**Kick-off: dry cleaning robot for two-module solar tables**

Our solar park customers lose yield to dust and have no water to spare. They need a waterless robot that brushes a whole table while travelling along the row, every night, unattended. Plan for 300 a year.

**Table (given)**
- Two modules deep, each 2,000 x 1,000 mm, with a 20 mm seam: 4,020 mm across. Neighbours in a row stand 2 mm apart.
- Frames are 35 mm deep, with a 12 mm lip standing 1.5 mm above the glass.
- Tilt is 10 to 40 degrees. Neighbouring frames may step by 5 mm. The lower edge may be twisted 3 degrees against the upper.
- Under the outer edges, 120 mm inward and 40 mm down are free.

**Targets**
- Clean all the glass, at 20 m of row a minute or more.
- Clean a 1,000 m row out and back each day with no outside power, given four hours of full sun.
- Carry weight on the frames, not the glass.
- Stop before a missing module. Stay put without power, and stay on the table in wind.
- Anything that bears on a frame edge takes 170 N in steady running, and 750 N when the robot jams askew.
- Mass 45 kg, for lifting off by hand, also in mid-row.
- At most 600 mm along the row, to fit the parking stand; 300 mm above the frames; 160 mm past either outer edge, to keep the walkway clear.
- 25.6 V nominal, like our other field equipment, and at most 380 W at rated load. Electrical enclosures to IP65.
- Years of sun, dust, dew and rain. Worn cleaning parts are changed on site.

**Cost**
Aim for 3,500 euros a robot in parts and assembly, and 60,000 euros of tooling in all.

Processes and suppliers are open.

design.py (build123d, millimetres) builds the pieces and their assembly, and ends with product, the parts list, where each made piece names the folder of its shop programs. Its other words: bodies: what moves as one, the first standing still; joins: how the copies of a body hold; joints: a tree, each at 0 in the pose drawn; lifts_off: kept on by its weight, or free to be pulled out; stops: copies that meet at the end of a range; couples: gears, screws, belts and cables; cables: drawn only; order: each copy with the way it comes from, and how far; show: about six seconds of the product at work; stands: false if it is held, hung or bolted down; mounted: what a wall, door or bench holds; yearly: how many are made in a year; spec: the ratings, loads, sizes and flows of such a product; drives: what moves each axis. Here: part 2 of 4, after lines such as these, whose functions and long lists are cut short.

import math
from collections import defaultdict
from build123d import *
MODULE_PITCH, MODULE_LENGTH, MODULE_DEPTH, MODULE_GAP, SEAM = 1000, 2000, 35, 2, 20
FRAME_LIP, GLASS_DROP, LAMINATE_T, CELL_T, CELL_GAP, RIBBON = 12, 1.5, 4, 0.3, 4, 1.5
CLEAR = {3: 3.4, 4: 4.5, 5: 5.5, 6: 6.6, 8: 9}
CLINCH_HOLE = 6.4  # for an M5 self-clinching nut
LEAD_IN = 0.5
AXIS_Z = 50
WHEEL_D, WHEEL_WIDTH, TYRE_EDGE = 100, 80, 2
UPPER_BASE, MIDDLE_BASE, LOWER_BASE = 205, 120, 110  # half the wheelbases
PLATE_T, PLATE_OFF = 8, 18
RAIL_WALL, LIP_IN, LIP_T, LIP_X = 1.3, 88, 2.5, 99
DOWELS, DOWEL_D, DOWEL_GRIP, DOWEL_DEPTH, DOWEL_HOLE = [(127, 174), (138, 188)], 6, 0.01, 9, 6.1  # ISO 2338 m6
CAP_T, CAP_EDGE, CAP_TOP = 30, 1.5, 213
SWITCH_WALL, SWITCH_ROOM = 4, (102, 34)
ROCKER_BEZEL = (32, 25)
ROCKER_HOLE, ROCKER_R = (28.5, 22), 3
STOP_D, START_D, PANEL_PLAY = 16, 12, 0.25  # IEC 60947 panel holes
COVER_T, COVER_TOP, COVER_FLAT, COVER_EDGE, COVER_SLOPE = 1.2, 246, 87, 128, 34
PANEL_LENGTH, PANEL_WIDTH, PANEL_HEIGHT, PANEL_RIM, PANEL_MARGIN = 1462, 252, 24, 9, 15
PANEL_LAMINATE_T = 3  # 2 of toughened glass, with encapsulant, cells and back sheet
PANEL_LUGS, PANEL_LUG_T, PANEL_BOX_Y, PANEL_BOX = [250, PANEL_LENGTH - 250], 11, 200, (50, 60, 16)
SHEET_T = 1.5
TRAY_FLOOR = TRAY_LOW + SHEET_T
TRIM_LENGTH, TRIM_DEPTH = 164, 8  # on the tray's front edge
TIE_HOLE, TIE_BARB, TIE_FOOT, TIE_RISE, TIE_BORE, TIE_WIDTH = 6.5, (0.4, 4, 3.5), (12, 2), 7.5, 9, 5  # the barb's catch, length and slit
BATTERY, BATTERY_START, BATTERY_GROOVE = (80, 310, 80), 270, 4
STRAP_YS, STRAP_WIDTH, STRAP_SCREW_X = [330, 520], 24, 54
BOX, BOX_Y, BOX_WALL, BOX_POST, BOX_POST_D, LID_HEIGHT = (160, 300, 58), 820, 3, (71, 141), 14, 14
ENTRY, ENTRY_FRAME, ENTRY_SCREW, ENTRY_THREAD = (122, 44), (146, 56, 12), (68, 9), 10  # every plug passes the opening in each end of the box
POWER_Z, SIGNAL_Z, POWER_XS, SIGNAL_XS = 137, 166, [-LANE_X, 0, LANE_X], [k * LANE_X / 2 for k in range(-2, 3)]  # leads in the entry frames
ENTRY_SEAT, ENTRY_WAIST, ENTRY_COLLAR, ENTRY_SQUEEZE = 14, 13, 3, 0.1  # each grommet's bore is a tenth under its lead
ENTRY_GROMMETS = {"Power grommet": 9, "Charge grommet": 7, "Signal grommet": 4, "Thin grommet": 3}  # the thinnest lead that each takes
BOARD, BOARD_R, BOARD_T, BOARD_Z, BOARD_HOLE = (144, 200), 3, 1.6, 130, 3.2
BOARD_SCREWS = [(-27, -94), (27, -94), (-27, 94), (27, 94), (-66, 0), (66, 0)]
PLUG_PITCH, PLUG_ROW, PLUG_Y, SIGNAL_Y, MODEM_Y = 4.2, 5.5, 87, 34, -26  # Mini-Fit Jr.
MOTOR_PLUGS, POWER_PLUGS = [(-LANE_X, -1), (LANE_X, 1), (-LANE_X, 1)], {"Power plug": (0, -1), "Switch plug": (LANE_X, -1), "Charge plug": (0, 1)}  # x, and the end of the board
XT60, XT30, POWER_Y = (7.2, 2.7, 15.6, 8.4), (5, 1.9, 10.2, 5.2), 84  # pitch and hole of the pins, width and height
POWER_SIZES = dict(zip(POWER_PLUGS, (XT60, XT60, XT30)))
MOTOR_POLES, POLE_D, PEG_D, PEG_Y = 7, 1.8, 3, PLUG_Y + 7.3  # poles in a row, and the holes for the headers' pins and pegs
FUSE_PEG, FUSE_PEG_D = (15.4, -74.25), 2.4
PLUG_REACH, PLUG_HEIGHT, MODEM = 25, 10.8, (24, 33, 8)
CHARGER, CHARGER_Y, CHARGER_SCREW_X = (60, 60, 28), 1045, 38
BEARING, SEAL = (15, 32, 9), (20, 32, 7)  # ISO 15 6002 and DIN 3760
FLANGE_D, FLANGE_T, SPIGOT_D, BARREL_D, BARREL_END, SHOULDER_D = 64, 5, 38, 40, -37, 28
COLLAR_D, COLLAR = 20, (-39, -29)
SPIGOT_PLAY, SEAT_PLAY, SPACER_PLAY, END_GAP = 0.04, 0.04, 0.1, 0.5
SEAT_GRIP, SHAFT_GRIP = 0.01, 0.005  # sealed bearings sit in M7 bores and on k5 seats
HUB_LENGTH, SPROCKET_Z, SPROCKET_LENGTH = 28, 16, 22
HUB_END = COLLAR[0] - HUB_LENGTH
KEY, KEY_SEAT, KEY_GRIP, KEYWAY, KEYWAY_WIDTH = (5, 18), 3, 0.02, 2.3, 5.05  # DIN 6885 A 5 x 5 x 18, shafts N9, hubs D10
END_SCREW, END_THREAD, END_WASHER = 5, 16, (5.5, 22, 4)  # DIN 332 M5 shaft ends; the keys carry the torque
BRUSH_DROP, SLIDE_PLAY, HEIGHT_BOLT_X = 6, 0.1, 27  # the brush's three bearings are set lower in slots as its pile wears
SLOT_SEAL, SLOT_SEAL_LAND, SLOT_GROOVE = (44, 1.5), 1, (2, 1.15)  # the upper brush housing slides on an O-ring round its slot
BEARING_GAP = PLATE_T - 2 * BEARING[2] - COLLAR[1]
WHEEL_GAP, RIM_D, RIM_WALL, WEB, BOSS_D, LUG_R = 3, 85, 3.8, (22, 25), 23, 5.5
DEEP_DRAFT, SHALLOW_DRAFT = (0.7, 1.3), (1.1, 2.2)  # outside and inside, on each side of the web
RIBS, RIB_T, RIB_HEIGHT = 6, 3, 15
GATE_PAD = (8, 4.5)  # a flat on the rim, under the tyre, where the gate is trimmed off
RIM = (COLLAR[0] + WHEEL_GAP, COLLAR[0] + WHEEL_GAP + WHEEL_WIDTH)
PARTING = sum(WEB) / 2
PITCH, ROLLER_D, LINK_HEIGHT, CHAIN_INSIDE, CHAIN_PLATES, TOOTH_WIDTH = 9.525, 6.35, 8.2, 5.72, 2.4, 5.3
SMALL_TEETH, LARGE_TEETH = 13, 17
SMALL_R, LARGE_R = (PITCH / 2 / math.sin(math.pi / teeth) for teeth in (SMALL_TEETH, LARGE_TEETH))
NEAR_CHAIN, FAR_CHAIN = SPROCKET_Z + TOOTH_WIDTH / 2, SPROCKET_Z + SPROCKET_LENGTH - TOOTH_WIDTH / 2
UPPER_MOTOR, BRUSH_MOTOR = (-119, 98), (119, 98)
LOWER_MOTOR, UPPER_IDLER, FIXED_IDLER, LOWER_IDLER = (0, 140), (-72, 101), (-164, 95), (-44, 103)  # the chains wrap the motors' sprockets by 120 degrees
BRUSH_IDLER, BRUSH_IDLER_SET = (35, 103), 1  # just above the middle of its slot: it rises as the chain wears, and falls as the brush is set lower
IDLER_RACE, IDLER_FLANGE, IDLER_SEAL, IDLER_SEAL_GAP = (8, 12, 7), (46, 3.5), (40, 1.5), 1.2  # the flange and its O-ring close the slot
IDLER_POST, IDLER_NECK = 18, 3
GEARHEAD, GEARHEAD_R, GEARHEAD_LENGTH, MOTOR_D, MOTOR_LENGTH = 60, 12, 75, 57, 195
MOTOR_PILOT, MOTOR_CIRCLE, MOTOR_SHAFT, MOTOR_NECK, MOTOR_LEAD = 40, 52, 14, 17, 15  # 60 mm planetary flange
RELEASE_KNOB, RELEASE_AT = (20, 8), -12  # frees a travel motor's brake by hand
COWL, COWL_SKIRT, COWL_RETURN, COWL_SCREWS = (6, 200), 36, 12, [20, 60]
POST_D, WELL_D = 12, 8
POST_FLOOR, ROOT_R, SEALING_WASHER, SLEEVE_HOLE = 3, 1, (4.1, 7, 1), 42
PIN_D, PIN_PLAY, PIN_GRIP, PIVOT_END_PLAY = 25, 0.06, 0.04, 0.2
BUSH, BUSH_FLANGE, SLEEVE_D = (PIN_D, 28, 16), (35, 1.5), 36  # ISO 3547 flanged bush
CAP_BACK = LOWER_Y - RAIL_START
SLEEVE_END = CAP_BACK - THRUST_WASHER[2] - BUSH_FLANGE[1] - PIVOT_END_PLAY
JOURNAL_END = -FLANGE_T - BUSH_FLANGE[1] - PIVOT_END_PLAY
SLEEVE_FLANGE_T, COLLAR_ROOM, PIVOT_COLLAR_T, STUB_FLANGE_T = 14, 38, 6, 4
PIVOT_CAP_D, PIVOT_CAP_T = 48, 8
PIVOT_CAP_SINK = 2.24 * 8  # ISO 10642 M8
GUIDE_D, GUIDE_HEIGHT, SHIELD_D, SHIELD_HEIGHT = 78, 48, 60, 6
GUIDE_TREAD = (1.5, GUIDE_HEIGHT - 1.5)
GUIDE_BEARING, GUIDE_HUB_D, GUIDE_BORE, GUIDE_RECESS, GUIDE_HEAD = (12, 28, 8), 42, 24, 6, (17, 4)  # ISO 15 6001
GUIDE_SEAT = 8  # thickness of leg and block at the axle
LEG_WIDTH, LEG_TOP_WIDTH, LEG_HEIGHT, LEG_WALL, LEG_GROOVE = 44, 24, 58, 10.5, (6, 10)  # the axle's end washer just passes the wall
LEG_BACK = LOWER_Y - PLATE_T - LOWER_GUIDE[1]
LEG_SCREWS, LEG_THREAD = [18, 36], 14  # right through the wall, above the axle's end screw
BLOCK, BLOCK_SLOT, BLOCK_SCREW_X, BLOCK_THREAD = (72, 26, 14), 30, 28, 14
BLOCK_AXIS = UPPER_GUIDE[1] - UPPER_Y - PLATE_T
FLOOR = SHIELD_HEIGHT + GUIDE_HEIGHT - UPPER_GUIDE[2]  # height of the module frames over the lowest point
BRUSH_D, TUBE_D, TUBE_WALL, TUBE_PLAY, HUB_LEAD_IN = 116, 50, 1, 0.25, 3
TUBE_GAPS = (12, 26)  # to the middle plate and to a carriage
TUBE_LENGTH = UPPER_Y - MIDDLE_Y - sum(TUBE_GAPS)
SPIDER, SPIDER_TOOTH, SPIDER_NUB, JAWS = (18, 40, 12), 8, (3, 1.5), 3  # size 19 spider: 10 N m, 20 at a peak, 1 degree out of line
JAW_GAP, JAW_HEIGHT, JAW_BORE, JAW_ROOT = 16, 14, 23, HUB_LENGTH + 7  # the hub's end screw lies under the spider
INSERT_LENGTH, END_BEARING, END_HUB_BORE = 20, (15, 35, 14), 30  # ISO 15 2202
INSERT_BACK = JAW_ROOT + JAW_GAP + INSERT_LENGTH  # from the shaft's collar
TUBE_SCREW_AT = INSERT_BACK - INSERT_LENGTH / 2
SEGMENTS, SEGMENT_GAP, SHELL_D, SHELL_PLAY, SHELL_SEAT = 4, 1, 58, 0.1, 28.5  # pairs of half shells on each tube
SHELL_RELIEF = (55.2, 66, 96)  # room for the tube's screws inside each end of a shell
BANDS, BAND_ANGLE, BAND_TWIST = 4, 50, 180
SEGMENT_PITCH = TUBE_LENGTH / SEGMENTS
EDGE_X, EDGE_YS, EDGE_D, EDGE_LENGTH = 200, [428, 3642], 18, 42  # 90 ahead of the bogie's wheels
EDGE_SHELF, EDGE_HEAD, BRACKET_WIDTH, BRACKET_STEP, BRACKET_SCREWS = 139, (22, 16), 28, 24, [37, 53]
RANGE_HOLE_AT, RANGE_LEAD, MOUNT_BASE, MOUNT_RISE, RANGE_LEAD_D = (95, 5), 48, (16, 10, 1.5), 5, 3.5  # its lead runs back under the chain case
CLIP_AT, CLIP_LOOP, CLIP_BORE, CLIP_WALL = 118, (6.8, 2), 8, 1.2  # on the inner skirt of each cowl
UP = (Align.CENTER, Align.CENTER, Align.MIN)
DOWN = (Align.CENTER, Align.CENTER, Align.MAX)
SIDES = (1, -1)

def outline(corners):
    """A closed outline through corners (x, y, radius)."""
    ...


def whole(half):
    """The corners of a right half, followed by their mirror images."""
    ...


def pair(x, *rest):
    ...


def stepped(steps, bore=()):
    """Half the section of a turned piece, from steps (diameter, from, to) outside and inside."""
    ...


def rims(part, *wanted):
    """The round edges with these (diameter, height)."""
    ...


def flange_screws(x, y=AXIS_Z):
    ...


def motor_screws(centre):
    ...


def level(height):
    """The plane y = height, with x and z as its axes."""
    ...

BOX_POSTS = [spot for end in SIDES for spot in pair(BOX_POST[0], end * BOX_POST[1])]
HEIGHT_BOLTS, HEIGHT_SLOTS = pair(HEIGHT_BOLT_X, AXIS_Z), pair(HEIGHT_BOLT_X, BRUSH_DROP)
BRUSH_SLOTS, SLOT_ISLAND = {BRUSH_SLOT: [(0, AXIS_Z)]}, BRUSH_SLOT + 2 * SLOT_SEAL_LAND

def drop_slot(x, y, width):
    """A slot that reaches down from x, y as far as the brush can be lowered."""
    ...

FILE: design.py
# Axles, wheels and pivot

def housing_body():
    spigot, seat, inner = SPIGOT_D - SPIGOT_PLAY, BEARING[1] - SEAT_GRIP, COLLAR[1] + BEARING[2]
    with BuildPart() as housing:
        revolve(stepped([(BARREL_D, BARREL_END, -FLANGE_T), (FLANGE_D, -FLANGE_T, 0), (spigot, 0, PLATE_T)],
                        [(seat, BARREL_END, inner), (SHOULDER_D, inner, inner + BEARING_GAP), (seat, inner + BEARING_GAP, PLATE_T)]), Axis.Z)
        chamfer(rims(housing, (BARREL_D, BARREL_END), (seat, BARREL_END), (spigot, PLATE_T), (seat, PLATE_T), (FLANGE_D, 0), (FLANGE_D, -FLANGE_T)), LEAD_IN)
    return housing.part


def make_bearing_housing():
    with BuildPart() as housing:
        add(housing_body())
        with Locations(*flange_screws(0, 0)):
            Hole(CLEAR[5] / 2)
    return housing.part


def make_brush_housing():
    with BuildPart() as housing:
        add(housing_body())
        for spot in HEIGHT_SLOTS:
            extrude(drop_slot(*spot, CLEAR[5]), amount=-FLANGE_T, mode=Mode.SUBTRACT)
    return housing.part


WHEEL_KEY, SPROCKET_KEY = COLLAR[0] - HUB_LENGTH / 2, SPROCKET_Z + SPROCKET_LENGTH / 2 - 0.5
AXLE_ENDS, MIDDLE_AXLE_ENDS = (HUB_END + END_GAP, SPROCKET_Z + SPROCKET_LENGTH - END_GAP), (HUB_END + END_GAP, PLATE_T - HUB_END - END_GAP)
AXLE_KEYS, MIDDLE_AXLE_KEYS = (WHEEL_KEY, SPROCKET_KEY), (WHEEL_KEY, PLATE_T - WHEEL_KEY)


def key_seats(d, keys, grip=0):
    with BuildSketch(level(d / 2 - KEY_SEAT)) as seats, Locations(*[(0, z) for z in keys]):
        SlotOverall(KEY[1], KEY[0] - grip, rotation=90)
    return seats.sketch


def keyed_axle(ends, keys):
    seat = BEARING[0] - SEAT_PLAY
    with BuildPart() as axle:
        revolve(stepped([(seat, ends[0], COLLAR[0]), (COLLAR_D, *COLLAR), (BEARING[0] + SHAFT_GRIP, COLLAR[1], PLATE_T + 1), (seat, PLATE_T + 1, ends[1])]), Axis.Z)
        chamfer(rims(axle, (seat, ends[0]), (seat, ends[1]), (COLLAR_D, COLLAR[1]), (COLLAR_D, COLLAR[0])), LEAD_IN)
        extrude(key_seats(BEARING[0], keys, KEY_GRIP), amount=-KEY_SEAT, mode=Mode.SUBTRACT)
        with Locations(Pos(Z=ends[1]), Pos(Z=ends[0]) * Rot(180, 0, 0)):
            CounterSinkHole(END_SCREW / 2, END_SCREW / 2 + LEAD_IN, END_THREAD, 60)
    return axle.part


def make_axle():
    return keyed_axle(AXLE_ENDS, AXLE_KEYS)


def make_middle_axle():
    return keyed_axle(MIDDLE_AXLE_ENDS, MIDDLE_AXLE_KEYS)


def spacer(shaft, *steps):
    bore, length = shaft + SPACER_PLAY, steps[-1][2]
    with BuildPart() as ring:
        revolve(stepped(steps, [(bore, 0, length)]), Axis.Z)
        chamfer(rims(ring, (bore, 0), (bore, length), (steps[0][0], 0), (steps[-1][0], length)), 0.3)
    return ring.part


def make_bearing_spacer():
    return spacer(BEARING[0], (COLLAR_D, 0, BEARING_GAP))


def make_sprocket_spacer():
    return spacer(BEARING[0], (COLLAR_D, 0, SPROCKET_Z - PLATE_T))


def make_middle_spacer():
    return spacer(BEARING[0], (COLLAR_D, 0, -COLLAR[0]))


NEAR_IDLER_Z, FAR_IDLER_Z = (plane - IDLER_RACE[2] / 2 for plane in (NEAR_CHAIN, FAR_CHAIN))


def idler_spacer(*post):
    """Its screw is tightened into it through the idler, so that the nut outside the case alone sets the chain."""
    length = post[-1][2]
    with BuildPart() as foot:
        revolve(stepped([(IDLER_SEAL[0], 0, IDLER_SEAL_GAP), (IDLER_FLANGE[0], IDLER_SEAL_GAP, IDLER_FLANGE[1]), *post]), Axis.Z)
        chamfer(rims(foot, (IDLER_SEAL[0], 0), (IDLER_RACE[1], length)), 0.3)
        with Locations((0, 0, length)):
            CounterSinkHole(IDLER_RACE[0] / 2, IDLER_RACE[0] / 2 + LEAD_IN, counter_sink_angle=60)
    return foot.part


def make_idler_spacer():
    return idler_spacer((IDLER_RACE[1], IDLER_FLANGE[1], NEAR_IDLER_Z - PLATE_T))


def make_brush_idler_spacer():
    length = FAR_IDLER_Z - PLATE_T
    return idler_spacer((IDLER_POST, IDLER_FLANGE[1], length - IDLER_NECK), (IDLER_RACE[1], length - IDLER_NECK, length))


def keyway(bore):
    with BuildSketch() as hole:
        Circle(bore / 2)
        Rectangle(KEYWAY_WIDTH, bore / 2 + KEYWAY, align=(Align.CENTER, Align.MIN))
    return hole.sketch


def slant(z, start, inside=False):
    """How far a wall of the wheel hub has leant at z since its start."""
    return abs(z - start) * math.tan(math.radians((DEEP_DRAFT if z < start else SHALLOW_DRAFT)[inside]))


RIM_LINE = [(RIM_D / 2 - slant(z, PARTING), z, 0) for z in (RIM[0], PARTING, RIM[1])]


def wheel_body():
    inner, boss, rib_top = RIM_D / 2 - RIM_WALL, BOSS_D / 2, WEB[1] + RIB_HEIGHT
    section = [(0, 0, 0), (boss - slant(0, WEB[0], True), 0, 0.5), (boss, WEB[0], 1.5), (inner, WEB[0], 1.5), (inner + slant(RIM[0], WEB[0], True), RIM[0], 0.5), *RIM_LINE,
               (inner + 1, RIM[1], 0.5), (inner + 1 - slant(RIM[1], rib_top, True), rib_top, 1), (boss + 1, HUB_LENGTH, 0), (0, HUB_LENGTH, 0)]
    with BuildPart() as pocket:
        with BuildSketch(Plane.XY.offset(WEB[1])) as floor:
            Polygon((0, 0), (RIM_D, 0), (RIM_D * math.cos(2 * math.pi / RIBS), RIM_D * math.sin(2 * math.pi / RIBS)), align=None)
            offset(amount=-RIB_T / 2)
            Circle(inner - 0.5, mode=Mode.INTERSECT)
            Circle(boss + 0.5, mode=Mode.SUBTRACT)
            fillet(floor.vertices(), 2)
        extrude(amount=RIM[1] - WEB[1], taper=-SHALLOW_DRAFT[1])
        fillet(pocket.edges().group_by(Axis.Z)[0], 1)
    with BuildPart() as hub:
        revolve(Plane.XZ * outline(section), Axis.Z)
        with PolarLocations(0, RIBS):
            add(pocket.part, mode=Mode.SUBTRACT)
        with Locations((0, BEARING[0] / 2)):
            Cone(LUG_R - slant(0, WEB[0], True), LUG_R, WEB[0], align=UP)
        with Locations((RIM_D / 2 - 0.5, 0, PARTING)):
            Box(1, *GATE_PAD)
    return hub.part


def make_wheel_hub():
    with BuildPart() as hub:
        add(wheel_body())
        with Locations(Rot(180, 0, 0)):
            CounterSinkHole(BEARING[0] / 2, BEARING[0] / 2 + LEAD_IN, counter_sink_angle=90)
        extrude(keyway(BEARING[0]), amount=HUB_LENGTH, mode=Mode.SUBTRACT)
    return hub.part


def make_wheel_tyre():
    with BuildPart() as tyre:
        revolve(Plane.XZ * outline(RIM_LINE[::-1] + [(WHEEL_D / 2, z, TYRE_EDGE) for z in RIM]), Axis.Z)
        with Locations((RIM_D / 2 - 0.5, 0, PARTING)):
            Box(1, *GATE_PAD, mode=Mode.SUBTRACT)
    return tyre.part


SLEEVE_THREADS = flange_screws(0, 0) + pair(HEIGHT_BOLT_X, 0)


def make_pivot_sleeve():
    spigot, back = SPIGOT_D - SPIGOT_PLAY, -SLEEVE_FLANGE_T
    with BuildPart() as sleeve:
        revolve(stepped([(FLANGE_D, back, 0), (spigot, 0, PLATE_T), (SLEEVE_D, PLATE_T, SLEEVE_END)], [(COLLAR_ROOM, back, -FLANGE_T), (BUSH[1], -FLANGE_T, SLEEVE_END)]), Axis.Z)
        chamfer(rims(sleeve, (FLANGE_D, back), (FLANGE_D, 0), (spigot, PLATE_T), (SLEEVE_D, SLEEVE_END), (COLLAR_ROOM, back), (BUSH[1], -FLANGE_T), (BUSH[1], SLEEVE_END)), LEAD_IN)
        with Locations(*SLEEVE_THREADS):
            Hole(5 / 2)
    return sleeve.part


PIN_END = CAP_BACK + CAP_T


def make_pivot_pin():
    journal, seat, step = PIN_D - PIN_PLAY, PIN_D + PIN_GRIP, CAP_BACK + LEAD_IN
    with BuildPart() as pin:
        revolve(stepped([(journal, JOURNAL_END, step), (seat, step, PIN_END)]), Axis.Z)
        chamfer(rims(pin, (journal, JOURNAL_END), (seat, PIN_END)), LEAD_IN)
        with Locations(Pos(Z=PIN_END), Pos(Z=JOURNAL_END) * Rot(180, 0, 0)):
            CounterSinkHole(8 / 2, 9 / 2, END_THREAD, 60)
    return pin.part


def pivot_disc(d, thickness, edge):
    with BuildPart() as disc:
        Cylinder(d / 2, thickness, align=UP)
        chamfer(rims(disc, (d, thickness)), edge)
        with Locations((0, 0, thickness)):
            CounterSinkHole(CLEAR[8] / 2, PIVOT_CAP_SINK / 2, counter_sink_angle=90)
    return disc.part


def make_pivot_collar():
    return pivot_disc(BUSH_FLANGE[0], PIVOT_COLLAR_T, LEAD_IN)


def make_pivot_cap():
    return pivot_disc(PIVOT_CAP_D, PIVOT_CAP_T, 2)


STUB_SHOULDER = -COLLAR[0] - SLEEVE_FLANGE_T


def make_brush_stub():
    nose, end = END_BEARING[0] + SHAFT_GRIP, STUB_SHOULDER + END_BEARING[2] - END_GAP
    with BuildPart() as stub:
        revolve(stepped([(FLANGE_D, 0, STUB_FLANGE_T), (COLLAR_D, STUB_FLANGE_T, STUB_SHOULDER), (nose, STUB_SHOULDER, end)]), Axis.Z)
        chamfer(rims(stub, (FLANGE_D, 0), (FLANGE_D, STUB_FLANGE_T), (COLLAR_D, STUB_SHOULDER), (nose, end)), LEAD_IN)
        with Locations((0, 0, end)):
            CounterSinkHole(END_SCREW / 2, END_SCREW / 2 + LEAD_IN, END_THREAD, 60)
        for spot in HEIGHT_SLOTS:
            extrude(drop_slot(*spot, CLEAR[5]), amount=STUB_FLANGE_T, mode=Mode.SUBTRACT)
    return stub.part


# Guide rollers

GUIDE_TOP = GUIDE_HEIGHT + SHIELD_HEIGHT
GUIDE_GAP = GUIDE_HEIGHT - GUIDE_RECESS - 2 * GUIDE_BEARING[2]


def make_roller_hub():
    seat, low = GUIDE_BEARING[1] - SEAT_GRIP, GUIDE_RECESS + GUIDE_BEARING[2]
    with BuildPart() as hub:
        revolve(stepped([(GUIDE_HUB_D, 0, GUIDE_HEIGHT)], [(seat, 0, low), (GUIDE_BORE, low, low + GUIDE_GAP), (seat, low + GUIDE_GAP, GUIDE_HEIGHT)]), Axis.Z)
        chamfer(rims(hub, (seat, 0), (seat, GUIDE_HEIGHT)), LEAD_IN)
    return hub.part


def make_roller_tyre():
    with BuildPart() as tyre:
        revolve(stepped([(GUIDE_D, *GUIDE_TREAD)], [(GUIDE_HUB_D, *GUIDE_TREAD)]), Axis.Z)
        fillet(rims(tyre, *[(GUIDE_D, z) for z in GUIDE_TREAD]), TYRE_EDGE)
    return tyre.part


def make_roller_axle():
    seat, top, low = GUIDE_BEARING[0] - SEAT_PLAY, GUIDE_TOP + GUIDE_SEAT - END_GAP, GUIDE_RECESS - GUIDE_HEAD[1]
    with BuildPart() as axle:
        revolve(stepped([(GUIDE_HEAD[0], low, GUIDE_RECESS), (GUIDE_BEARING[0] + SHAFT_GRIP, GUIDE_RECESS, GUIDE_HEIGHT), (seat, GUIDE_HEIGHT, top)]), Axis.Z)
        chamfer(rims(axle, (GUIDE_HEAD[0], low), (seat, top)), LEAD_IN)
        with Locations(Pos(Z=top)):
            CounterSinkHole(END_SCREW / 2, END_SCREW / 2 + LEAD_IN, END_THREAD, 60)
    return axle.part


def make_roller_spacer():
    return spacer(GUIDE_BEARING[0], (16, 0, GUIDE_GAP))


def make_roller_shield():
    bore = GUIDE_BEARING[0] + SPACER_PLAY
    with BuildPart() as shield:
        revolve(stepped([(GUIDE_HEAD[0], 0, 1), (SHIELD_D, 1, SHIELD_HEIGHT)], [(bore, 0, SHIELD_HEIGHT)]), Axis.Z)
        chamfer(rims(shield, (SHIELD_D, SHIELD_HEIGHT)), 2)
        chamfer(rims(shield, (bore, 0), (bore, SHIELD_HEIGHT)), 0.3)
    return shield.part


def leg_plan():
    with BuildSketch() as plan:
        add(outline(whole([(LEG_WIDTH / 2, 0, 0), (LEG_WIDTH / 2, LEG_BACK, 0)])))
        Circle(LEG_WIDTH / 2)
    return plan.sketch


def leg_body():
    flank = [(-LEG_WIDTH / 2, 0, 0), (LEG_BACK, 0, 0), (LEG_BACK, LEG_HEIGHT, 0), (LEG_BACK - LEG_WALL, LEG_HEIGHT, 3), (LEG_BACK - LEG_WALL, GUIDE_SEAT, 1), (-LEG_WIDTH / 2, GUIDE_SEAT, 0)]
    front = [(LEG_WIDTH / 2, 0, 0), (LEG_WIDTH / 2, GUIDE_SEAT + 10, 10), (LEG_TOP_WIDTH / 2, LEG_HEIGHT, 2), (LEG_GROOVE[0] / 2, LEG_HEIGHT, 1.5), (LEG_GROOVE[0] / 2, LEG_HEIGHT - LEG_GROOVE[1], 2)]
    with BuildPart() as leg:
        extrude(leg_plan(), amount=LEG_HEIGHT)
        extrude(Plane.YZ * outline(flank), amount=LEG_WIDTH, both=True, mode=Mode.INTERSECT)
        extrude(Plane.XZ * outline(whole(front)), amount=2 * LEG_BACK, both=True, mode=Mode.INTERSECT)
    return leg.part


def make_roller_leg():
    with BuildPart() as leg:
        add(leg_body())
        with Locations(Rot(180, 0, 0)):
            CounterSinkHole(GUIDE_BEARING[0] / 2, GUIDE_BEARING[0] / 2 + LEAD_IN, counter_sink_angle=90)
        with Locations(level(LEG_BACK)), Locations(*[(0, z) for z in LEG_SCREWS]):
            Cylinder(6 / 2, LEG_THREAD, align=UP, mode=Mode.SUBTRACT)
    return leg.part


def make_roller_block():
    with BuildPart() as block:
        Box(*BLOCK, align=UP)
        with Locations((0, 0, GUIDE_SEAT)):
            Box(BLOCK_SLOT, BLOCK[1], BLOCK[2], align=UP, mode=Mode.SUBTRACT)
        with Locations(Rot(180, 0, 0)):
            CounterSinkHole(GUIDE_BEARING[0] / 2, GUIDE_BEARING[0] / 2 + LEAD_IN, counter_sink_angle=90)
        with Locations(level(-BLOCK_AXIS)), Locations(*pair(BLOCK_SCREW_X, BLOCK[2] / 2)):
            Cylinder(5 / 2, BLOCK_THREAD, align=DOWN, mode=Mode.SUBTRACT)
    return block.part


# Brush

BRUSH_HUB_D = TUBE_D - 2 * TUBE_WALL - TUBE_PLAY
TUBE_SCREWS = (TUBE_SCREW_AT - COLLAR[0] - TUBE_GAPS[0], TUBE_LENGTH - TUBE_SCREW_AT + COLLAR[0] + TUBE_GAPS[1])
SEGMENT_BOLTS = (SEGMENT_PITCH / 4, SEGMENT_PITCH * 3 / 4)
TUBE_BOLTS = [k * SEGMENT_PITCH + z for k in range(SEGMENTS) for z in SEGMENT_BOLTS]


def make_brush_tube():
    with BuildPart() as tube:
        revolve(stepped([(TUBE_D, 0, TUBE_LENGTH)], [(TUBE_D - 2 * TUBE_WALL, 0, TUBE_LENGTH)]), Axis.Z)
        with Locations(Plane.YZ), Locations(*[(0, z) for z in TUBE_SCREWS]):
            Hole(CLEAR[4] / 2)
        with Locations(level(0)), Locations(*[(0, z) for z in TUBE_BOLTS]):
            Hole(CLEAR[4] / 2, TUBE_D)
    return tube.part


HUB_JAWS, INSERT_JAWS = 90, -90  # where the first jaw of each stands


def jaw_wedges(first):
    """The wedges in which the jaws stand: every second room between the spider's teeth."""
    with BuildSketch() as wedges, PolarLocations(0, JAWS, first):
        Polygon((SPIDER_TOOTH, 0), *[(SPIDER_TOOTH + SPIDER[1] / 2, side * SPIDER[1] / 2 * math.tan(math.pi / 2 / JAWS)) for side in (-1, 1)], align=None)
    return wedges.sketch


def jaw_gaps(first, root):
    with BuildSketch(Plane.XY.offset(root)) as gaps:
        Circle(TUBE_D / 2)
        add(jaw_wedges(first), mode=Mode.SUBTRACT)
    return gaps.sketch


def brush_hub_blank():
    top = JAW_ROOT + JAW_HEIGHT
    with BuildPart() as hub:
        revolve(stepped([(SPIDER[1], 0, top)], [(BEARING[0], 0, HUB_LENGTH), (JAW_BORE, HUB_LENGTH, top)]), Axis.Z)
        chamfer(rims(hub, (SPIDER[1], 0), (BEARING[0], 0), (SPIDER[1], top), (JAW_BORE, top)), LEAD_IN)
    return hub.part


def make_brush_hub():
    with BuildPart() as hub:
        add(brush_hub_blank())
        extrude(jaw_gaps(HUB_JAWS, JAW_ROOT), amount=JAW_HEIGHT, mode=Mode.SUBTRACT)
        extrude(keyway(BEARING[0]), amount=HUB_LENGTH, mode=Mode.SUBTRACT)
    return hub.part


def tube_insert_blank():
    top = INSERT_LENGTH + JAW_HEIGHT
    with BuildPart() as insert:
        revolve(stepped([(BRUSH_HUB_D, 0, INSERT_LENGTH), (SPIDER[1], INSERT_LENGTH, top)], [(JAW_BORE, 0, top)]), Axis.Z)
        chamfer(rims(insert, (BRUSH_HUB_D, 0), (BRUSH_HUB_D, INSERT_LENGTH), (JAW_BORE, 0), (SPIDER[1], top), (JAW_BORE, top)), LEAD_IN)
    return insert.part


def make_tube_insert():
    with BuildPart() as insert:
        add(tube_insert_blank())
        extrude(jaw_gaps(INSERT_JAWS, INSERT_LENGTH), amount=JAW_HEIGHT, mode=Mode.SUBTRACT)
        with Locations(Plane.YZ), Locations((0, INSERT_LENGTH / 2)):
            Hole(4 / 2)
    return insert.part


def make_brush_end_hub():
    seat = END_BEARING[1] - SEAT_GRIP
    with BuildPart() as hub:
        revolve(stepped([(BRUSH_HUB_D, 0, INSERT_BACK)], [(seat, 0, END_BEARING[2]), (END_HUB_BORE, END_BEARING[2], INSERT_BACK)]), Axis.Z)
        chamfer(rims(hub, (BRUSH_HUB_D, INSERT_BACK)), HUB_LEAD_IN)
        chamfer(rims(hub, (BRUSH_HUB_D, 0), (seat, 0), (END_HUB_BORE, INSERT_BACK)), LEAD_IN)
        with Locations(Plane.YZ), Locations((0, TUBE_SCREW_AT)):
            Hole(4 / 2)
    return hub.part


def make_spider():
    """Its teeth are crowned and sold oversize, to sit in the jaws without play; they are drawn as pressed in"""
    bore, outside, width = SPIDER
    with BuildPart() as spider:
        with BuildSketch(Plane.XY.offset(SPIDER_NUB[1])):
            Circle(JAW_BORE / 2 - 0.2)
            with PolarLocations(0, 2 * JAWS):
                Rectangle(outside, SPIDER_TOOTH, align=(Align.MIN, Align.CENTER))
            Circle(outside / 2, mode=Mode.INTERSECT)
            Circle(bore / 2, mode=Mode.SUBTRACT)
        extrude(amount=width)
        flanks = spider.edges().filter_by(GeomType.LINE).filter_by(Plane.XY)
        chamfer(flanks, 2 * LEAD_IN)
        with PolarLocations((outside + JAW_BORE) / 4, 2 * JAWS):
            Cylinder(SPIDER_NUB[0] / 2, width + 2 * SPIDER_NUB[1], align=UP)
    return spider.part


def make_brush_segment():
    """A half shell; the beads that lock its helical bands of pile in their slots are left out"""
    (relief, near, far), start, end = SHELL_RELIEF, SEGMENT_GAP / 2, SEGMENT_PITCH - SEGMENT_GAP / 2
    with BuildSketch(Plane.XY.offset(start)) as section:
        Triangle(b=BRUSH_D, c=BRUSH_D, A=BAND_ANGLE, align=(Align.CENTER, Align.MAX))
        Circle(BRUSH_D / 2, mode=Mode.INTERSECT)
        Circle(SHELL_D / 2 - 1, mode=Mode.SUBTRACT)
    band = Solid.extrude_linear_with_rotation(section.sketch.face(), (0, 0, start), (0, 0, end - start), BAND_TWIST)
    bore, stations = TUBE_D + SHELL_PLAY, [start, near, far, SEGMENT_PITCH - far, SEGMENT_PITCH - near, end]
    with BuildPart() as segment:
        revolve(stepped([(SHELL_D, start, end)], [(d, *ends) for d, *ends in zip((bore, relief, bore, relief, bore), stations, stations[1:])]), Axis.Z)
        with PolarLocations(0, BANDS):
            add(band)
        with Locations((0, SEGMENT_GAP / 2, SEGMENT_PITCH / 2)):
            Box(2 * BRUSH_D, BRUSH_D, SEGMENT_PITCH, align=(Align.CENTER, Align.MIN, Align.CENTER), mode=Mode.INTERSECT)
        with Locations(level(SHELL_SEAT)), Locations(*[(0, z) for z in SEGMENT_BOLTS]):
            Hole(CLEAR[4] / 2, TUBE_D)
            Cylinder(5, SHELL_D, align=DOWN, mode=Mode.SUBTRACT)
    return segment.part


def make_controller_board():
    with BuildPart() as board:
        with BuildSketch():
            RectangleRounded(*BOARD, BOARD_R)
            with Locations(*BOARD_SCREWS):
                Circle(BOARD_HOLE / 2, mode=Mode.SUBTRACT)
            with Locations(FUSE_PEG):
                Circle(FUSE_PEG_D / 2, mode=Mode.SUBTRACT)
            with Locations(*[(x, end * PEG_Y) for x, end in MOTOR_PLUGS]), GridLocations((MOTOR_POLES - 1) * PLUG_PITCH, 0, 2, 1):
                Circle(PEG_D / 2, mode=Mode.SUBTRACT)
            with Locations(*[(x, end * (PLUG_Y - PLUG_ROW / 2)) for x, end in MOTOR_PLUGS]), GridLocations(PLUG_PITCH, PLUG_ROW, MOTOR_POLES, 2):
                Circle(POLE_D / 2, mode=Mode.SUBTRACT)
            for (x, end), (pitch, hole, *_) in zip(POWER_PLUGS.values(), POWER_SIZES.values()):
                with Locations((x, end * POWER_Y)), GridLocations(pitch, 0, 2, 1):
                    Circle(hole / 2, mode=Mode.SUBTRACT)
        extrude(amount=BOARD_T)
    return board.part


# Bought: the table and the charging panels

def framed_laminate(width, length, depth, lip, thickness):
    """A frame round a white laminate, with its top at z = 0 and its lower edge at y = 0."""
    with BuildPart() as module, Locations((0, length / 2)):
        Box(width, length, depth, align=DOWN)
        Box(width - 2 * lip, length - 2 * lip, GLASS_DROP, align=DOWN, mode=Mode.SUBTRACT)
        with Locations((0, 0, -GLASS_DROP - thickness)):
            Box(width - 2 * lip, length - 2 * lip, depth, align=DOWN, mode=Mode.SUBTRACT)
    return module.part


def cell_strings(width, length, margin, across, along, corner):
    """Silicon cells with clipped corners, joined by their ribbons."""
    step_x, step_y = (width - 2 * margin + CELL_GAP) / across, (length - 2 * margin + CELL_GAP) / along
    with BuildPart() as cells:
        with BuildSketch(Plane((0, length / 2, -GLASS_DROP))) as sheet:
            with GridLocations(step_x, step_y, across, along):
                Rectangle(step_x - CELL_GAP, step_y - CELL_GAP)
            chamfer(sheet.vertices(), corner)
            with GridLocations(step_x, 0, across, 1):
                Rectangle(RIBBON, (along - 1) * step_y)
            with Locations((0, (along - 1) * step_y / 2)):
                Rectangle((across - 1) * step_x, RIBBON)
        extrude(amount=CELL_T)
    return cells.part


def make_module():
    return framed_laminate(MODULE_PITCH - MODULE_GAP, MODULE_LENGTH, MODULE_DEPTH, FRAME_LIP, LAMINATE_T)


def make_module_cells():
    return cell_strings(MODULE_PITCH - MODULE_GAP, MODULE_LENGTH, FRAME_LIP + 1, 6, 12, 9)


PANEL_SCREWS = [spot for lug in PANEL_LUGS for spot in pair(LIP_X, lug)]


def make_charging_panel():
    with BuildPart() as panel:
        add(framed_laminate(PANEL_WIDTH, PANEL_LENGTH, PANEL_HEIGHT, PANEL_RIM, PANEL_LAMINATE_T))
        with Locations(Plane.XY.offset(-PANEL_HEIGHT)), Locations(*PANEL_SCREWS):
            Box(PANEL_WIDTH - 2 * LIP_X - PANEL_RIM, 20, PANEL_LUG_T, align=UP)
            Cylinder(5 / 2, PANEL_LUG_T, align=UP, mode=Mode.SUBTRACT)
        with Locations((0, PANEL_BOX_Y, -GLASS_DROP - PANEL_LAMINATE_T)):
            Box(*PANEL_BOX, align=DOWN)
    return panel.part


def make_panel_cells():
    return cell_strings(PANEL_WIDTH, PANEL_LENGTH, PANEL_MARGIN, 2, 11, 7)

# Bought: drives

def gear_motor(brake):
    with BuildPart() as motor:
        with BuildSketch():
            RectangleRounded(GEARHEAD, GEARHEAD, GEARHEAD_R)
        extrude(amount=-GEARHEAD_LENGTH)
        Cylinder(MOTOR_D / 2, MOTOR_LENGTH, align=DOWN)
        Cylinder((MOTOR_PILOT - SPIGOT_PLAY) / 2, 3, align=UP)
        chamfer(rims(motor, (MOTOR_D, -MOTOR_LENGTH)), 3)
        chamfer(rims(motor, (MOTOR_PILOT - SPIGOT_PLAY, 3)), LEAD_IN)
        with Locations((0, MOTOR_LEAD, -MOTOR_LENGTH)):
            Cylinder(7, 10, align=DOWN)
        if brake:
            with Locations((0, RELEASE_AT, -MOTOR_LENGTH)):
                Cylinder(RELEASE_KNOB[0] / 2, RELEASE_KNOB[1], align=DOWN)
        with Locations((0, 0, 3)):
            Cylinder(MOTOR_NECK / 2 + 0.03, 23, align=DOWN, mode=Mode.SUBTRACT)
        with Locations(*motor_screws((0, 0))):
            Cylinder(5 / 2, 11, align=DOWN, mode=Mode.SUBTRACT)
        with Locations(level(GEARHEAD / 2)), Locations(*[(0, -z) for z in COWL_SCREWS]):
            Cylinder(4 / 2, 11, align=UP, mode=Mode.SUBTRACT)
    return motor.part


def make_motor_shaft():
    with BuildPart() as shaft:
        revolve(stepped([(MOTOR_NECK, -19.9, SPROCKET_Z), (MOTOR_SHAFT - 0.02, SPROCKET_Z, AXLE_ENDS[1])]), Axis.Z)
        chamfer(rims(shaft, (MOTOR_SHAFT - 0.02, AXLE_ENDS[1])), LEAD_IN)
        extrude(key_seats(MOTOR_SHAFT, [SPROCKET_KEY], KEY_GRIP), amount=-KEY_SEAT, mode=Mode.SUBTRACT)
        with Locations((0, 0, AXLE_ENDS[1])):
            Cylinder(END_SCREW / 2, END_THREAD, align=DOWN, mode=Mode.SUBTRACT)
    return shaft.part


def toothed(teeth, radius):
    with BuildSketch() as wheel:
        Circle(radius + 1.7)
        with PolarLocations(radius, teeth):
            Circle(ROLLER_D / 2 + 0.05, mode=Mode.SUBTRACT)
            Polygon((-1.2, -2.9), (3, -4.6), (3, 4.6), (-1.2, 2.9), align=None, mode=Mode.SUBTRACT)
    return wheel.sketch


def sprocket(teeth, radius, hub, bore):
    with BuildPart() as wheel:
        extrude(toothed(teeth, radius), amount=TOOTH_WIDTH)
        Cylinder(hub / 2, SPROCKET_LENGTH, align=UP)
        with Locations(Pos(Z=SPROCKET_LENGTH), Rot(180, 0, 0)):
            CounterSinkHole(bore / 2, bore / 2 + LEAD_IN, counter_sink_angle=90)
        extrude(keyway(bore), amount=SPROCKET_LENGTH, mode=Mode.SUBTRACT)
    return wheel.part


def make_idler_sprocket():
    with BuildPart() as wheel:
        extrude(Pos(Z=(IDLER_RACE[2] - TOOTH_WIDTH) / 2) * toothed(SMALL_TEETH, SMALL_R), amount=TOOTH_WIDTH)
        Hole(IDLER_RACE[1] / 2 + 0.1)
    return wheel.part


def runs(wheels, grow=0):
    """The straight runs of a chain that goes anticlockwise round wheels (x, y, radius); a negative radius lies outside the loop."""
    found = []
    for (x0, y0, r0), (x1, y1, r1) in zip(wheels, wheels[1:] + wheels[:1]):
        heading = math.atan2(y1 - y0, x1 - x0) - math.asin((r1 - r0) / math.hypot(x1 - x0, y1 - y0))
        out = Vector(math.sin(heading), -math.cos(heading))
        found.append((Vector(x0, y0) + out * (r0 + grow), Vector(x1, y1) + out * (r1 + grow)))
    return found


def loop(wheels, grow):
    straights = runs(wheels, grow)
    with BuildSketch() as inside:
        with BuildLine():
            for (start, end), (onward, _) in zip(straights, straights[1:] + straights[:1]):
                Line(start, end)
                TangentArc(end, onward, tangent=end - start)
        make_face()
    return inside.sketch


def roller_chain(wheels):
    """Straight-sided link plates with their rollers; the rollers that lie in the teeth are left out"""
    rollers = [start + (end - start).normalized() * k * PITCH for start, end in runs(wheels) for k in range(2, int((end - start).length / PITCH - 0.7))]
    half = CHAIN_INSIDE / 2
    with BuildPart() as chain:
        extrude(loop(wheels, LINK_HEIGHT / 2), amount=half + CHAIN_PLATES, both=True)
        extrude(loop(wheels, -LINK_HEIGHT / 2), amount=half + CHAIN_PLATES, both=True, mode=Mode.SUBTRACT)
        extrude(loop(wheels, LINK_HEIGHT), amount=half, both=True, mode=Mode.SUBTRACT)
        with Locations(*rollers):
            Cylinder(ROLLER_D / 2, CHAIN_INSIDE)
            Cylinder(ROLLER_D / 4, CHAIN_INSIDE + 2 * CHAIN_PLATES + 2)
    return chain.part


UPPER_CHAIN = [(UPPER_BASE, AXIS_Z, LARGE_R), (*UPPER_IDLER, -SMALL_R), (*UPPER_MOTOR, SMALL_R), (*FIXED_IDLER, -SMALL_R), (-UPPER_BASE, AXIS_Z, LARGE_R)]
LOWER_CHAIN = [(LOWER_BASE, AXIS_Z, LARGE_R), (*LOWER_MOTOR, SMALL_R), (*LOWER_IDLER, -SMALL_R), (-LOWER_BASE, AXIS_Z, LARGE_R)]
BRUSH_CHAIN = [(0, AXIS_Z, SMALL_R), (*BRUSH_MOTOR, SMALL_R), (*BRUSH_IDLER, SMALL_R)]


def ring(bore, outside, width, edge=0):
    with BuildPart() as plain:
        revolve(stepped([(outside, 0, width)], [(bore, 0, width)]), Axis.Z)
        if edge:
            chamfer(rims(plain, (bore, 0), (bore, width)), edge)
    return plain.part


def inner_ring(bore, outside, width):
    return ring(bore, bore + 0.32 * (outside - bore), width, 0.3)


def outer_ring(bore, outside, width):
    gap, land = bore + 0.32 * (outside - bore) + 0.2, outside - 0.28 * (outside - bore)
    with BuildPart() as race:
        revolve(stepped([(outside, 0, width)], [(land, 0, 0.3), (gap, 0.3, width - 0.3), (land, width - 0.3, width)]), Axis.Z)
        chamfer(rims(race, (outside, 0), (outside, width)), 0.3)
    return race.part


def make_lip_seal():
    shaft, seat, width = (SEAL[0] / 2, SEAL[1] / 2, SEAL[2])
    with BuildPart() as seal:
        revolve(Plane.XZ * outline([(shaft + 0.8, 0, 0), (seat, 0, 0.5), (seat, width, 0), (seat - 1.5, width, 0), (seat - 1.5, 1.5, 0), (shaft + 2.2, 1.5, 0), (shaft + 1.6, width - 2, 0), (shaft, width - 2, 0), (shaft, width - 3, 0)]), Axis.Z)
    return seal.part


def o_ring(bore, cord):
    with BuildPart() as seal:
        Torus((bore + cord) / 2, cord / 2)
    return seal.part


def make_slot_seal():
    """An O-ring as it lies in its oval groove."""
    path = drop_slot(0, 0, SLOT_ISLAND + SLOT_GROOVE[0]).wire()
    with BuildPart() as seal:
        with BuildSketch(Plane(path @ 0, z_dir=path % 0)):
            Circle(SLOT_SEAL[1] / 2)
        sweep(path=path)
    return seal.part


def make_pivot_bush():
    with BuildPart() as bush:
        revolve(stepped([(BUSH[1], BUSH_FLANGE[1] - BUSH[2], 0), (BUSH_FLANGE[0], 0, BUSH_FLANGE[1])], [(BUSH[0], BUSH_FLANGE[1] - BUSH[2], BUSH_FLANGE[1])]), Axis.Z)
        chamfer(rims(bush, (BUSH[1], BUSH_FLANGE[1] - BUSH[2]), (BUSH[0], BUSH_FLANGE[1])), LEAD_IN)
    return bush.part


def make_key():
    with BuildPart() as key:
        extrude(key_seats(2 * KEY_SEAT, [0]), amount=-KEY[0])
    return key.part


# Bought: electrics

def make_battery():
    with BuildPart() as pack:
        Box(*BATTERY, align=(Align.CENTER, Align.MIN, Align.MIN))
        fillet(pack.edges().filter_by(Axis.Y), 6)
        with Locations(*[(0, y - BATTERY_START, BATTERY[2]) for y in STRAP_YS]):
            Box(BATTERY[0], STRAP_WIDTH + 0.6, BATTERY_GROOVE, align=DOWN, mode=Mode.SUBTRACT)
        with Locations(level(BATTERY[1])), Locations((0, POWER_Z - TRAY_FLOOR)):
            Cylinder(9, 14, align=DOWN)
    return pack.part


ENTRY_SCREWS = [spot for side in SIDES for spot in pair(ENTRY_SCREW[0], BOX[2] / 2 + side * ENTRY_SCREW[1])]


def box_shell(height):
    with BuildPart() as shell:
        with BuildSketch():
            RectangleRounded(*BOX[:2], 8)
        extrude(amount=height)
        with BuildSketch(Plane.XY.offset(BOX_WALL)):
            RectangleRounded(BOX[0] - 2 * BOX_WALL, BOX[1] - 2 * BOX_WALL, 5)
            with GridLocations(*BOX[:2], 2, 2):  # each corner post runs into both walls
                RectangleRounded(BOX[0] - 2 * BOX_POST[0] + BOX_POST_D, BOX[1] - 2 * BOX_POST[1] + BOX_POST_D, 5, mode=Mode.SUBTRACT)
        extrude(amount=height, mode=Mode.SUBTRACT)
    return shell.part


def make_control_box():
    with BuildPart() as box:
        add(box_shell(BOX[2]))
        with BuildSketch(level(0)), Locations((0, BOX[2] / 2)):
            RectangleRounded(*ENTRY, 3)
        extrude(amount=BOX[1], both=True, mode=Mode.SUBTRACT)
        with Locations(*BOARD_SCREWS):
            Cylinder(3.5, BOARD_Z - TRAY_FLOOR, align=UP)
        with Locations(Plane.XY.offset(BOARD_Z - TRAY_FLOOR)), Locations(*BOARD_SCREWS):
            Cylinder(3 / 2, 6, align=DOWN, mode=Mode.SUBTRACT)
        with Locations(*BOX_POSTS):
            Cylinder(5 / 2, 13, align=UP, mode=Mode.SUBTRACT)
            with Locations((0, 0, BOX[2])):
                Cylinder(4 / 2, 13, align=DOWN, mode=Mode.SUBTRACT)
        with Locations(level(BOX[1] / 2), level(ENTRY_THREAD - BOX[1] / 2)), Locations(*ENTRY_SCREWS):
            Cylinder(4 / 2, ENTRY_THREAD, align=UP, mode=Mode.SUBTRACT)
    return box.part


ENTRY_WAYS = [(x, z - TRAY_FLOOR) for xs, z in ((POWER_XS, POWER_Z), (SIGNAL_XS, SIGNAL_Z)) for x in xs]
ENTRY_STEPS = [(ENTRY_SEAT, 0, ENTRY_COLLAR), (ENTRY_WAIST, ENTRY_COLLAR, ENTRY_FRAME[2] - ENTRY_COLLAR), (ENTRY_SEAT, ENTRY_FRAME[2] - ENTRY_COLLAR, ENTRY_FRAME[2])]


def make_entry_frame():
    """Its parts are screwed together round a slit grommet on each finished lead; they are drawn as one piece with their gasket"""
    seat = turned(*ENTRY_STEPS)
    with BuildPart() as frame:
        with BuildSketch():
            with Locations((0, BOX[2] / 2)):
                RectangleRounded(*ENTRY_FRAME[:2], 3)
            with Locations(*ENTRY_SCREWS):
                Circle(CLEAR[4] / 2, mode=Mode.SUBTRACT)
        extrude(amount=ENTRY_FRAME[2])
        with Locations(*ENTRY_WAYS):
            add(seat, mode=Mode.SUBTRACT)
    return frame.part


def entry_grommet(piece):
    with BuildPart() as rubber:
        revolve(stepped(ENTRY_STEPS, [(ENTRY_GROMMETS[piece] * (1 - ENTRY_SQUEEZE), 0, ENTRY_FRAME[2])]), Axis.Z)
    return rubber.part


def make_control_box_lid():
    with BuildPart() as lid:
        add(box_shell(LID_HEIGHT))
        with Locations(Rot(180, 0, 0)), Locations(*BOX_POSTS):
            CounterBoreHole(CLEAR[4] / 2, WELL_D / 2, POST_FLOOR)
    return lid.part


def make_charge_controller():
    with BuildPart() as unit:
        Box(*CHARGER, align=UP)
        fillet(unit.edges().filter_by(Axis.Z), 4)
        Box(2 * CHARGER_SCREW_X + 14, 20, 2, align=UP)
        with Locations(*pair(CHARGER_SCREW_X, 0)):
            Hole(CLEAR[5] / 2)
    return unit.part


def make_motor_plug():
    """A right-angle header with its latched plug, facing +y from its front row of pins."""
    with BuildPart() as plug:
        with Locations((0, -PLUG_ROW - 1)):
            Box(MOTOR_POLES * PLUG_PITCH + 1.2, PLUG_REACH + PLUG_ROW + 1, PLUG_HEIGHT, align=(Align.CENTER, Align.MIN, Align.MIN))
        with Locations((0, PLUG_REACH / 2 + 3, PLUG_HEIGHT)):
            Box(4, 14, 3, align=UP)
    return plug.part


def power_plug(pitch, hole, width, height):
    """A right-angle header with its plug, facing +y from its pins; the bevel along one side is its key."""
    with BuildPart() as plug:
        with Locations((0, -hole)):
            Box(width, PLUG_Y + PLUG_REACH - POWER_Y + hole, height, align=(Align.CENTER, Align.MIN, Align.MIN))
        chamfer(plug.edges().filter_by(Axis.Y).group_by(Axis.X)[0], pitch / 4)
    return plug.part


def latched_plug(width, depth, height):
    """An upright header with its plug, whose latch lies toward +y."""
    with BuildPart() as plug:
        Box(width, depth, height, align=UP)
        with Locations((0, depth / 2 + 1.2, height - 2)):
            Box(4, 3, 10, align=DOWN)
    return plug.part


def block(*sizes):
    with BuildPart() as plain:
        Box(*sizes, align=UP)
        chamfer(plain.edges().group_by(Axis.Z)[-1], 0.5)
    return plain.part


def turned(*steps):
    with BuildPart() as body:
        revolve(stepped(steps), Axis.Z)
    return body.part


def make_edge_sensor():
    with BuildPart() as sensor:
        revolve(stepped([(EDGE_D, -EDGE_LENGTH, 0), (EDGE_HEAD[0], 0, EDGE_HEAD[1])]), Axis.Z)
        fillet(rims(sensor, (EDGE_D, -EDGE_LENGTH), (EDGE_HEAD[0], EDGE_HEAD[1])), 2)
    return sensor.part


SWITCH_BACK = 20  # depth of the switch bodies behind the panel


def make_main_switch():
    length, width = (size - PANEL_PLAY for size in ROCKER_HOLE)
    with BuildPart() as switch:
        with BuildSketch():
            RectangleRounded(length, width, ROCKER_R)
        extrude(amount=-SWITCH_WALL - SWITCH_BACK)
        with BuildSketch():
            RectangleRounded(*ROCKER_BEZEL, ROCKER_R)
        extrude(amount=2)
        extrude(Plane.XZ * outline([(-11, 2, 0), (11, 2, 0), (11, 7, 1), (0, 4, 8), (-11, 4, 1)]), amount=8, both=True)
        extrude(Plane.XZ * outline(whole([(length / 2 - 0.2, -SWITCH_WALL - 6, 0), (ROCKER_HOLE[0] / 2 + 0.5, -SWITCH_WALL, 0)])), amount=4, both=True)
    return switch.part


def push_button(thread, head, neck, height):
    with BuildPart() as button:
        revolve(stepped([(thread, -SWITCH_WALL - SWITCH_BACK, 0), (thread + 3, 0, neck), (head, neck, height)]), Axis.Z)
        fillet(rims(button, (head, height)), 1.5)
    return button.part


GLAND, GLAND_BORE = (16, 19, 25), 4  # thread, across flats, height; it is tightened onto its lead


def make_counter_gland():
    size, flats, height = GLAND
    with BuildPart() as gland:
        revolve(stepped([(size, -PLATE_T, 5.5), (flats * 1.11, 5.5, height)]), Axis.Z)
        chamfer(rims(gland, (flats * 1.11, height)), 2.4)
        with BuildSketch():
            RegularPolygon(flats / 2, 6, major_radius=False)
        extrude(amount=3.5)
        Hole(GLAND_BORE / 2)
    return gland.part


def grommet(hole, bore, groove):
    with BuildPart() as rubber:
        revolve(stepped([(hole + 2, -1.5, 0), (hole, 0, groove), (hole + 3, groove, groove + 1.5)], [(bore, -1.5, groove + 1.5)]), Axis.Z)
    return rubber.part


def make_cable_clip():
    """A clip that grips a sheet's lower edge, with its tie beside it."""
    with BuildPart() as clip:
        with BuildSketch():
            with Locations((0, -CLIP_WALL)):
                Rectangle(COVER_T + 2 * CLIP_WALL, 9, align=(Align.CENTER, Align.MIN))
            Rectangle(COVER_T - 0.04, 9, align=(Align.CENTER, Align.MIN), mode=Mode.SUBTRACT)
            with Locations(CLIP_LOOP):
                Circle(CLIP_BORE / 2 + CLIP_WALL)
                Circle(CLIP_BORE / 2, mode=Mode.SUBTRACT)
        extrude(amount=5, both=True)
    return clip.part


def make_cable_tie():
    """A tie, drawn tight, on a foot whose slit barb snaps into a sheet under z = 0."""
    (catch, length, slit), stem, foot = TIE_BARB, TIE_HOLE / 2 - 0.05, TIE_FOOT[0] / 2
    section = [(0, -SHEET_T - length), (stem - 1, -SHEET_T - length), (TIE_HOLE / 2 + catch, -SHEET_T), (stem, -SHEET_T), (stem, 0), (foot, 0), (foot, TIE_FOOT[1]), (0, TIE_FOOT[1])]
    with BuildPart() as tie:
        revolve(Plane.XZ * outline([(r, z, 0) for r, z in section]), Axis.Z)
        Box(slit, 2 * foot, SHEET_T + length, align=DOWN, mode=Mode.SUBTRACT)
        with Locations(Plane.XZ), Locations((0, TIE_RISE)):
            Cylinder(TIE_BORE / 2 + CLIP_WALL, TIE_WIDTH)
            Cylinder(TIE_BORE / 2, TIE_WIDTH, mode=Mode.SUBTRACT)
    return tie.part


def make_lead_mount():
    with BuildPart() as mount:
        Box(*MOUNT_BASE, align=UP)
        with Locations(Plane.YZ), Locations((0, MOUNT_RISE)):
            Cylinder(MOUNT_RISE - 1, TIE_WIDTH)
            Cylinder(RANGE_LEAD_D / 2, TIE_WIDTH, mode=Mode.SUBTRACT)
    return mount.part


def make_edge_trim():
    """A channel that grips a sheet's edge at y = 0."""
    with BuildPart() as trim:
        with BuildSketch(Plane.YZ):
            with Locations((-CLIP_WALL, 0)):
                RectangleRounded(TRIM_DEPTH + CLIP_WALL, SHEET_T + 2 * CLIP_WALL, 1, align=(Align.MIN, Align.CENTER))
            Rectangle(TRIM_DEPTH, SHEET_T - 0.04, align=(Align.MIN, Align.CENTER), mode=Mode.SUBTRACT)
        extrude(amount=TRIM_LENGTH / 2, both=True)
    return trim.part


# Bought: fasteners

HEADS = {"ISO4762": {4: (7, 4, 3), 6: (10, 6, 5), 8: (13, 8, 6)}, "ISO7380": {3: (5.7, 1.65, 2), 4: (7.6, 2.2, 2.5), 5: (9.5, 2.75, 3), 6: (10.5, 3.3, 4)}, "ISO10642": {8: (17.92, 4.96, 5)}, "TAPPING": {3.5: (6.6, 2.9, 2.5)}}
HEXAGON_HEADS = {5: (8, 3.5), 6: (10, 4), 8: (13, 5.3)}  # ISO 4017


def hexagon_screw(d, length, flats, height):
    with BuildPart() as fastener:
        with BuildSketch():
            RegularPolygon(flats / 2, 6, major_radius=False)
        extrude(amount=height)
        Cylinder(d / 2, length, align=DOWN)
        chamfer(rims(fastener, (d, -length)), 0.6)
    return fastener.part


def dowel(length):
    with BuildPart() as pin:
        Cylinder(DOWEL_D / 2, length, align=UP)
        chamfer(rims(pin, (DOWEL_D, 0), (DOWEL_D, length)), 0.6)
    return pin.part


def screw(name):
    standard, size = name.split()
    d, length = map(float, size.lstrip("M").split("x"))
    if standard == "ISO4017":
        return hexagon_screw(d, length, *HEXAGON_HEADS[d])
    head, height, socket = HEADS[standard][d]
    crown = {"ISO4762": [(d / 2, 0), (head / 2, 0), (head / 2, 0.9 * height), (0.45 * head, height), (0, height)], "ISO10642": [(d / 2, -height), (head / 2, 0), (0, 0)]}.get(
        standard, [(d / 2, 0), (head / 2, 0), (head / 2, 0.15 * height), (0.42 * head, 0.55 * height), (0.25 * head, height), (0, height)])
    with BuildPart() as fastener:
        revolve(Plane.XZ * outline([(r, z, 0) for r, z in [(0, -length), (0.39 * d, -length), (d / 2, 0.11 * d - length), *crown]]), Axis.Z)
        with BuildSketch(Plane.XY.offset(crown[-1][1])):
            RegularPolygon(socket / 2, 6, major_radius=False)
        extrude(amount=-0.55 * height, mode=Mode.SUBTRACT)
    return fastener.part


def flanged_screw(name, flange, thickness):
    with BuildPart() as fastener:
        add(screw(name))
        Cylinder(flange / 2, thickness, align=UP)
    return fastener.part


def nut(thread, flats, height, collar=0):
    with BuildPart() as hexagon:
        with BuildSketch():
            RegularPolygon(flats / 2, 6, major_radius=False)
        extrude(amount=height)
        Cylinder(0.46 * flats, height + collar, align=UP)
        Hole(thread / 2)
    return hexagon.part


def make_clinch_nut():
    with BuildPart() as clinch:
        revolve(stepped([(CLINCH_HOLE, -0.9, 0), (8.7, 0, 2)], [(5, -0.9, 2)]), Axis.Z)
    return clinch.part


# Where every copy stands, the body that carries it, and the order in which it goes in

places, bodies, joins, order = defaultdict(list), {"table": []}, [], []
FLIP = Rot(180, 0, 0)
TURN = Rot(0, 180, 0)  # end for end, with the key still on top
ABOVE, BELOW, ON_TOP = (0, 0, 1), (0, 0, -1), (0, 1, 0)


def at(x, y, z):
    return [x, y, z + FLOOR]


def upright(x, y, z):
    return Location(at(x, y, z))


def facing(y, way, x=0, z=0):
    """A frame across the beam whose z points up (1) or down (-1) the table."""
    return Location(Plane(at(x, y, z), x_dir=(-way, 0, 0), z_dir=(0, way, 0)))


def along(y, way, x=0):
    """A frame whose x points up (1) or down (-1) the table, and whose y is the height."""
    return Location(Plane(at(x, y, 0), x_dir=(0, way, 0), z_dir=(way, 0, 0)))


def heading(spot, way):
    return tuple(round(v, 4) + 0 for v in (spot * Pos(way)).position - spot.position)


def put(piece, spots, body="beam", way=ABOVE, travel=50, join=None, to=(), also=None, **how):
    """Places copies of a piece, which come in along their own axis "way"; "also" is (piece, body) of what comes with each."""
    names, steps = [], defaultdict(list)
    for k, spot in enumerate(spots):
        for name, carrier in [(piece, body)] + ([also] if also else []):
            places[name].append(spot)
            copy = f"{name}-{len(places[name])}"
            bodies.setdefault(carrier if isinstance(carrier, str) else carrier[k], []).append(copy)
            steps[heading(spot, way)].append(copy)
        names.append(f"{piece}-{len(places[piece])}")
    order.extend({"put": copies, **({} if how.keys() & {"in_place", "path"} else {"from": side, "travel": travel}), **how} for side, copies in steps.items())
    joins.extend([name, to[k * len(to) // len(names)], join] for k, name in enumerate(names) if join)
    return names


def last(piece, count):
    return [f"{piece}-{n + 1}" for n in range(len(places[piece]))][-count:]


def fit_aside(name, start, way=None, travel=None, path=None):
    """The steps since start are done on the bench, and what they build goes in as one."""
    order[start:] = [{"group": name, "steps": order[start:]}, {"put": ["@" + name], **({"path": path} if path else {"from": way, "travel": travel})}]


def on(frame, spots, z, turn=Rot()):
    return [frame * Pos(x, y, z) * turn for x, y in spots]


def each(frames, local):
    return [frame * local for frame in frames]


def end_screws(ends, body):
    put("End washer", ends, body)
    put("Shaft screw", each(ends, Pos(Z=END_WASHER[2])), body)


def height_bolts(seats, body):
    """They bear on the brush's side of each flange, where a flat spanner reaches them beside the pile with the chain cases shut."""
    put("Height washer", seats, body, travel=20)
    put("Height bolt", each(seats, Pos(Z=1)), body, travel=20)


def fit_axles(frame, carrier, xs, turning, piece):
    """Housings, bearings, seals and axles of one plate; the one at x = 0 is the brush's."""
    axes = on(frame, [(x, AXIS_Z) for x in xs], 0)
    housings = [put("Bearing housing" if x else "Brush housing", [axis], carrier, BELOW)[0] for x, axis in zip(xs, axes)]
    put("Frame screw", on(frame, [spot for x in xs if x for spot in flange_screws(x)], -FLANGE_T, FLIP), carrier)
    if 0 in xs:
        height_bolts(on(frame, HEIGHT_BOLTS, -FLANGE_T, FLIP), carrier)
    put("Bearing outer ring", each(axes, Pos(Z=PLATE_T - BEARING[2])), carrier, join="press", to=housings, also=("Bearing inner ring", turning))
    put("Bearing spacer", each(axes, Pos(Z=COLLAR[1] + BEARING[2])), turning, BELOW)
    put("Bearing outer ring", each(axes, Pos(Z=COLLAR[1])), carrier, BELOW, join="press", to=housings, also=("Bearing inner ring", turning))
    put("Lip seal", each(axes, Pos(Z=BARREL_END)), carrier, BELOW, join="press", to=housings)
    axles = put(piece, axes, turning, BELOW, 130)
    joins.extend([race, axle, "press"] for race, axle in zip(last("Bearing inner ring", 2 * len(xs)), axles * 2))
    return axes, axles


def fit_keys(axes, z, shafts, body, d=BEARING[0]):
    put("Key", each(axes, Pos(0, d / 2 - KEY_SEAT, z)), body, ON_TOP, 8, join="press", to=shafts)


def fit_tyre(kind, seat, body):
    """A hub with its tyre vulcanised on."""
    hub = put(kind + " hub", [seat], body)
    put(kind + " tyre", [seat], body, travel=90, join="overmould", to=hub)
    return hub


def fit_hubs(seats, axles, turning):
    """A wheel or a brush hub on each seat, with its key and end screw."""
    fit_keys(seats, HUB_LENGTH / 2, axles, turning)
    for seat, body in zip(seats, turning):
        if body == "brush":
            put("Brush hub", [seat], body)
        else:
            start = len(order)
            hub, = fit_tyre("Wheel", seat, body)
            fit_aside(hub.replace("hub-", "").lower(), start, heading(seat, ABOVE), 90)
    end_screws(each(seats, Pos(Z=HUB_LENGTH)), turning)
    if "brush" in turning:
        put("Spider", [seats[turning.index("brush")] * Pos(Z=JAW_ROOT)], "brush", join="press", to=last("Brush hub", 1))


def fit_sprocket(piece, axis, shaft, body, d, far):
    fit_keys([axis], SPROCKET_KEY, [shaft], body, d)
    seat = Pos(Z=SPROCKET_Z + SPROCKET_LENGTH) * TURN if far else Pos(Z=SPROCKET_Z)
    name, = put(piece, [axis * seat], body, BELOW if far else ABOVE)
    end_screws([axis * Pos(Z=SPROCKET_Z + SPROCKET_LENGTH)], body)
    return name


def fit_drives(frame, carrier, axes, axles, turning, motors, idlers):
    """Gear motors, sprockets and idlers of one carriage; the brush's chain runs in the outer plane."""
    for piece, centre, body in motors:
        put(piece, on(frame, [centre], 0), carrier, BELOW, also=(piece + " shaft", body))
        put("Motor screw", on(frame, motor_screws(centre), PLATE_T), carrier)
        wheels[body] = fit_sprocket("Motor sprocket", frame * Pos(centre), last(piece + " shaft", 1)[0], body, MOTOR_SHAFT, "brush" in body)
    put("Sprocket spacer", each(axes, Pos(Z=PLATE_T)), turning)
    for axis, axle, body in zip(axes, axles, turning):
        wheels[body] = fit_sprocket("Brush sprocket" if body == "brush" else "Axle sprocket", axis, axle, body, BEARING[0], "brush" in body)
    for body, centre in idlers.items():
        kind, z = ("Brush idler", FAR_IDLER_Z) if "brush" in body else ("Idler", NEAR_IDLER_Z)
        put("Idler seal", on(frame, [centre], PLATE_T + IDLER_SEAL_GAP / 2), carrier)
        put(kind + " spacer", on(frame, [centre], PLATE_T), carrier)
        wheels[body], = put("Idler sprocket", on(frame, [centre], z), body, also=("Idler race", carrier))
        put(kind + " screw", on(frame, [centre], z + IDLER_RACE[2]), carrier)
        put("Idler washer", on(frame, [centre], 0, FLIP), carrier)
        put("Idler nut", on(frame, [centre], -1.6, FLIP), carrier)
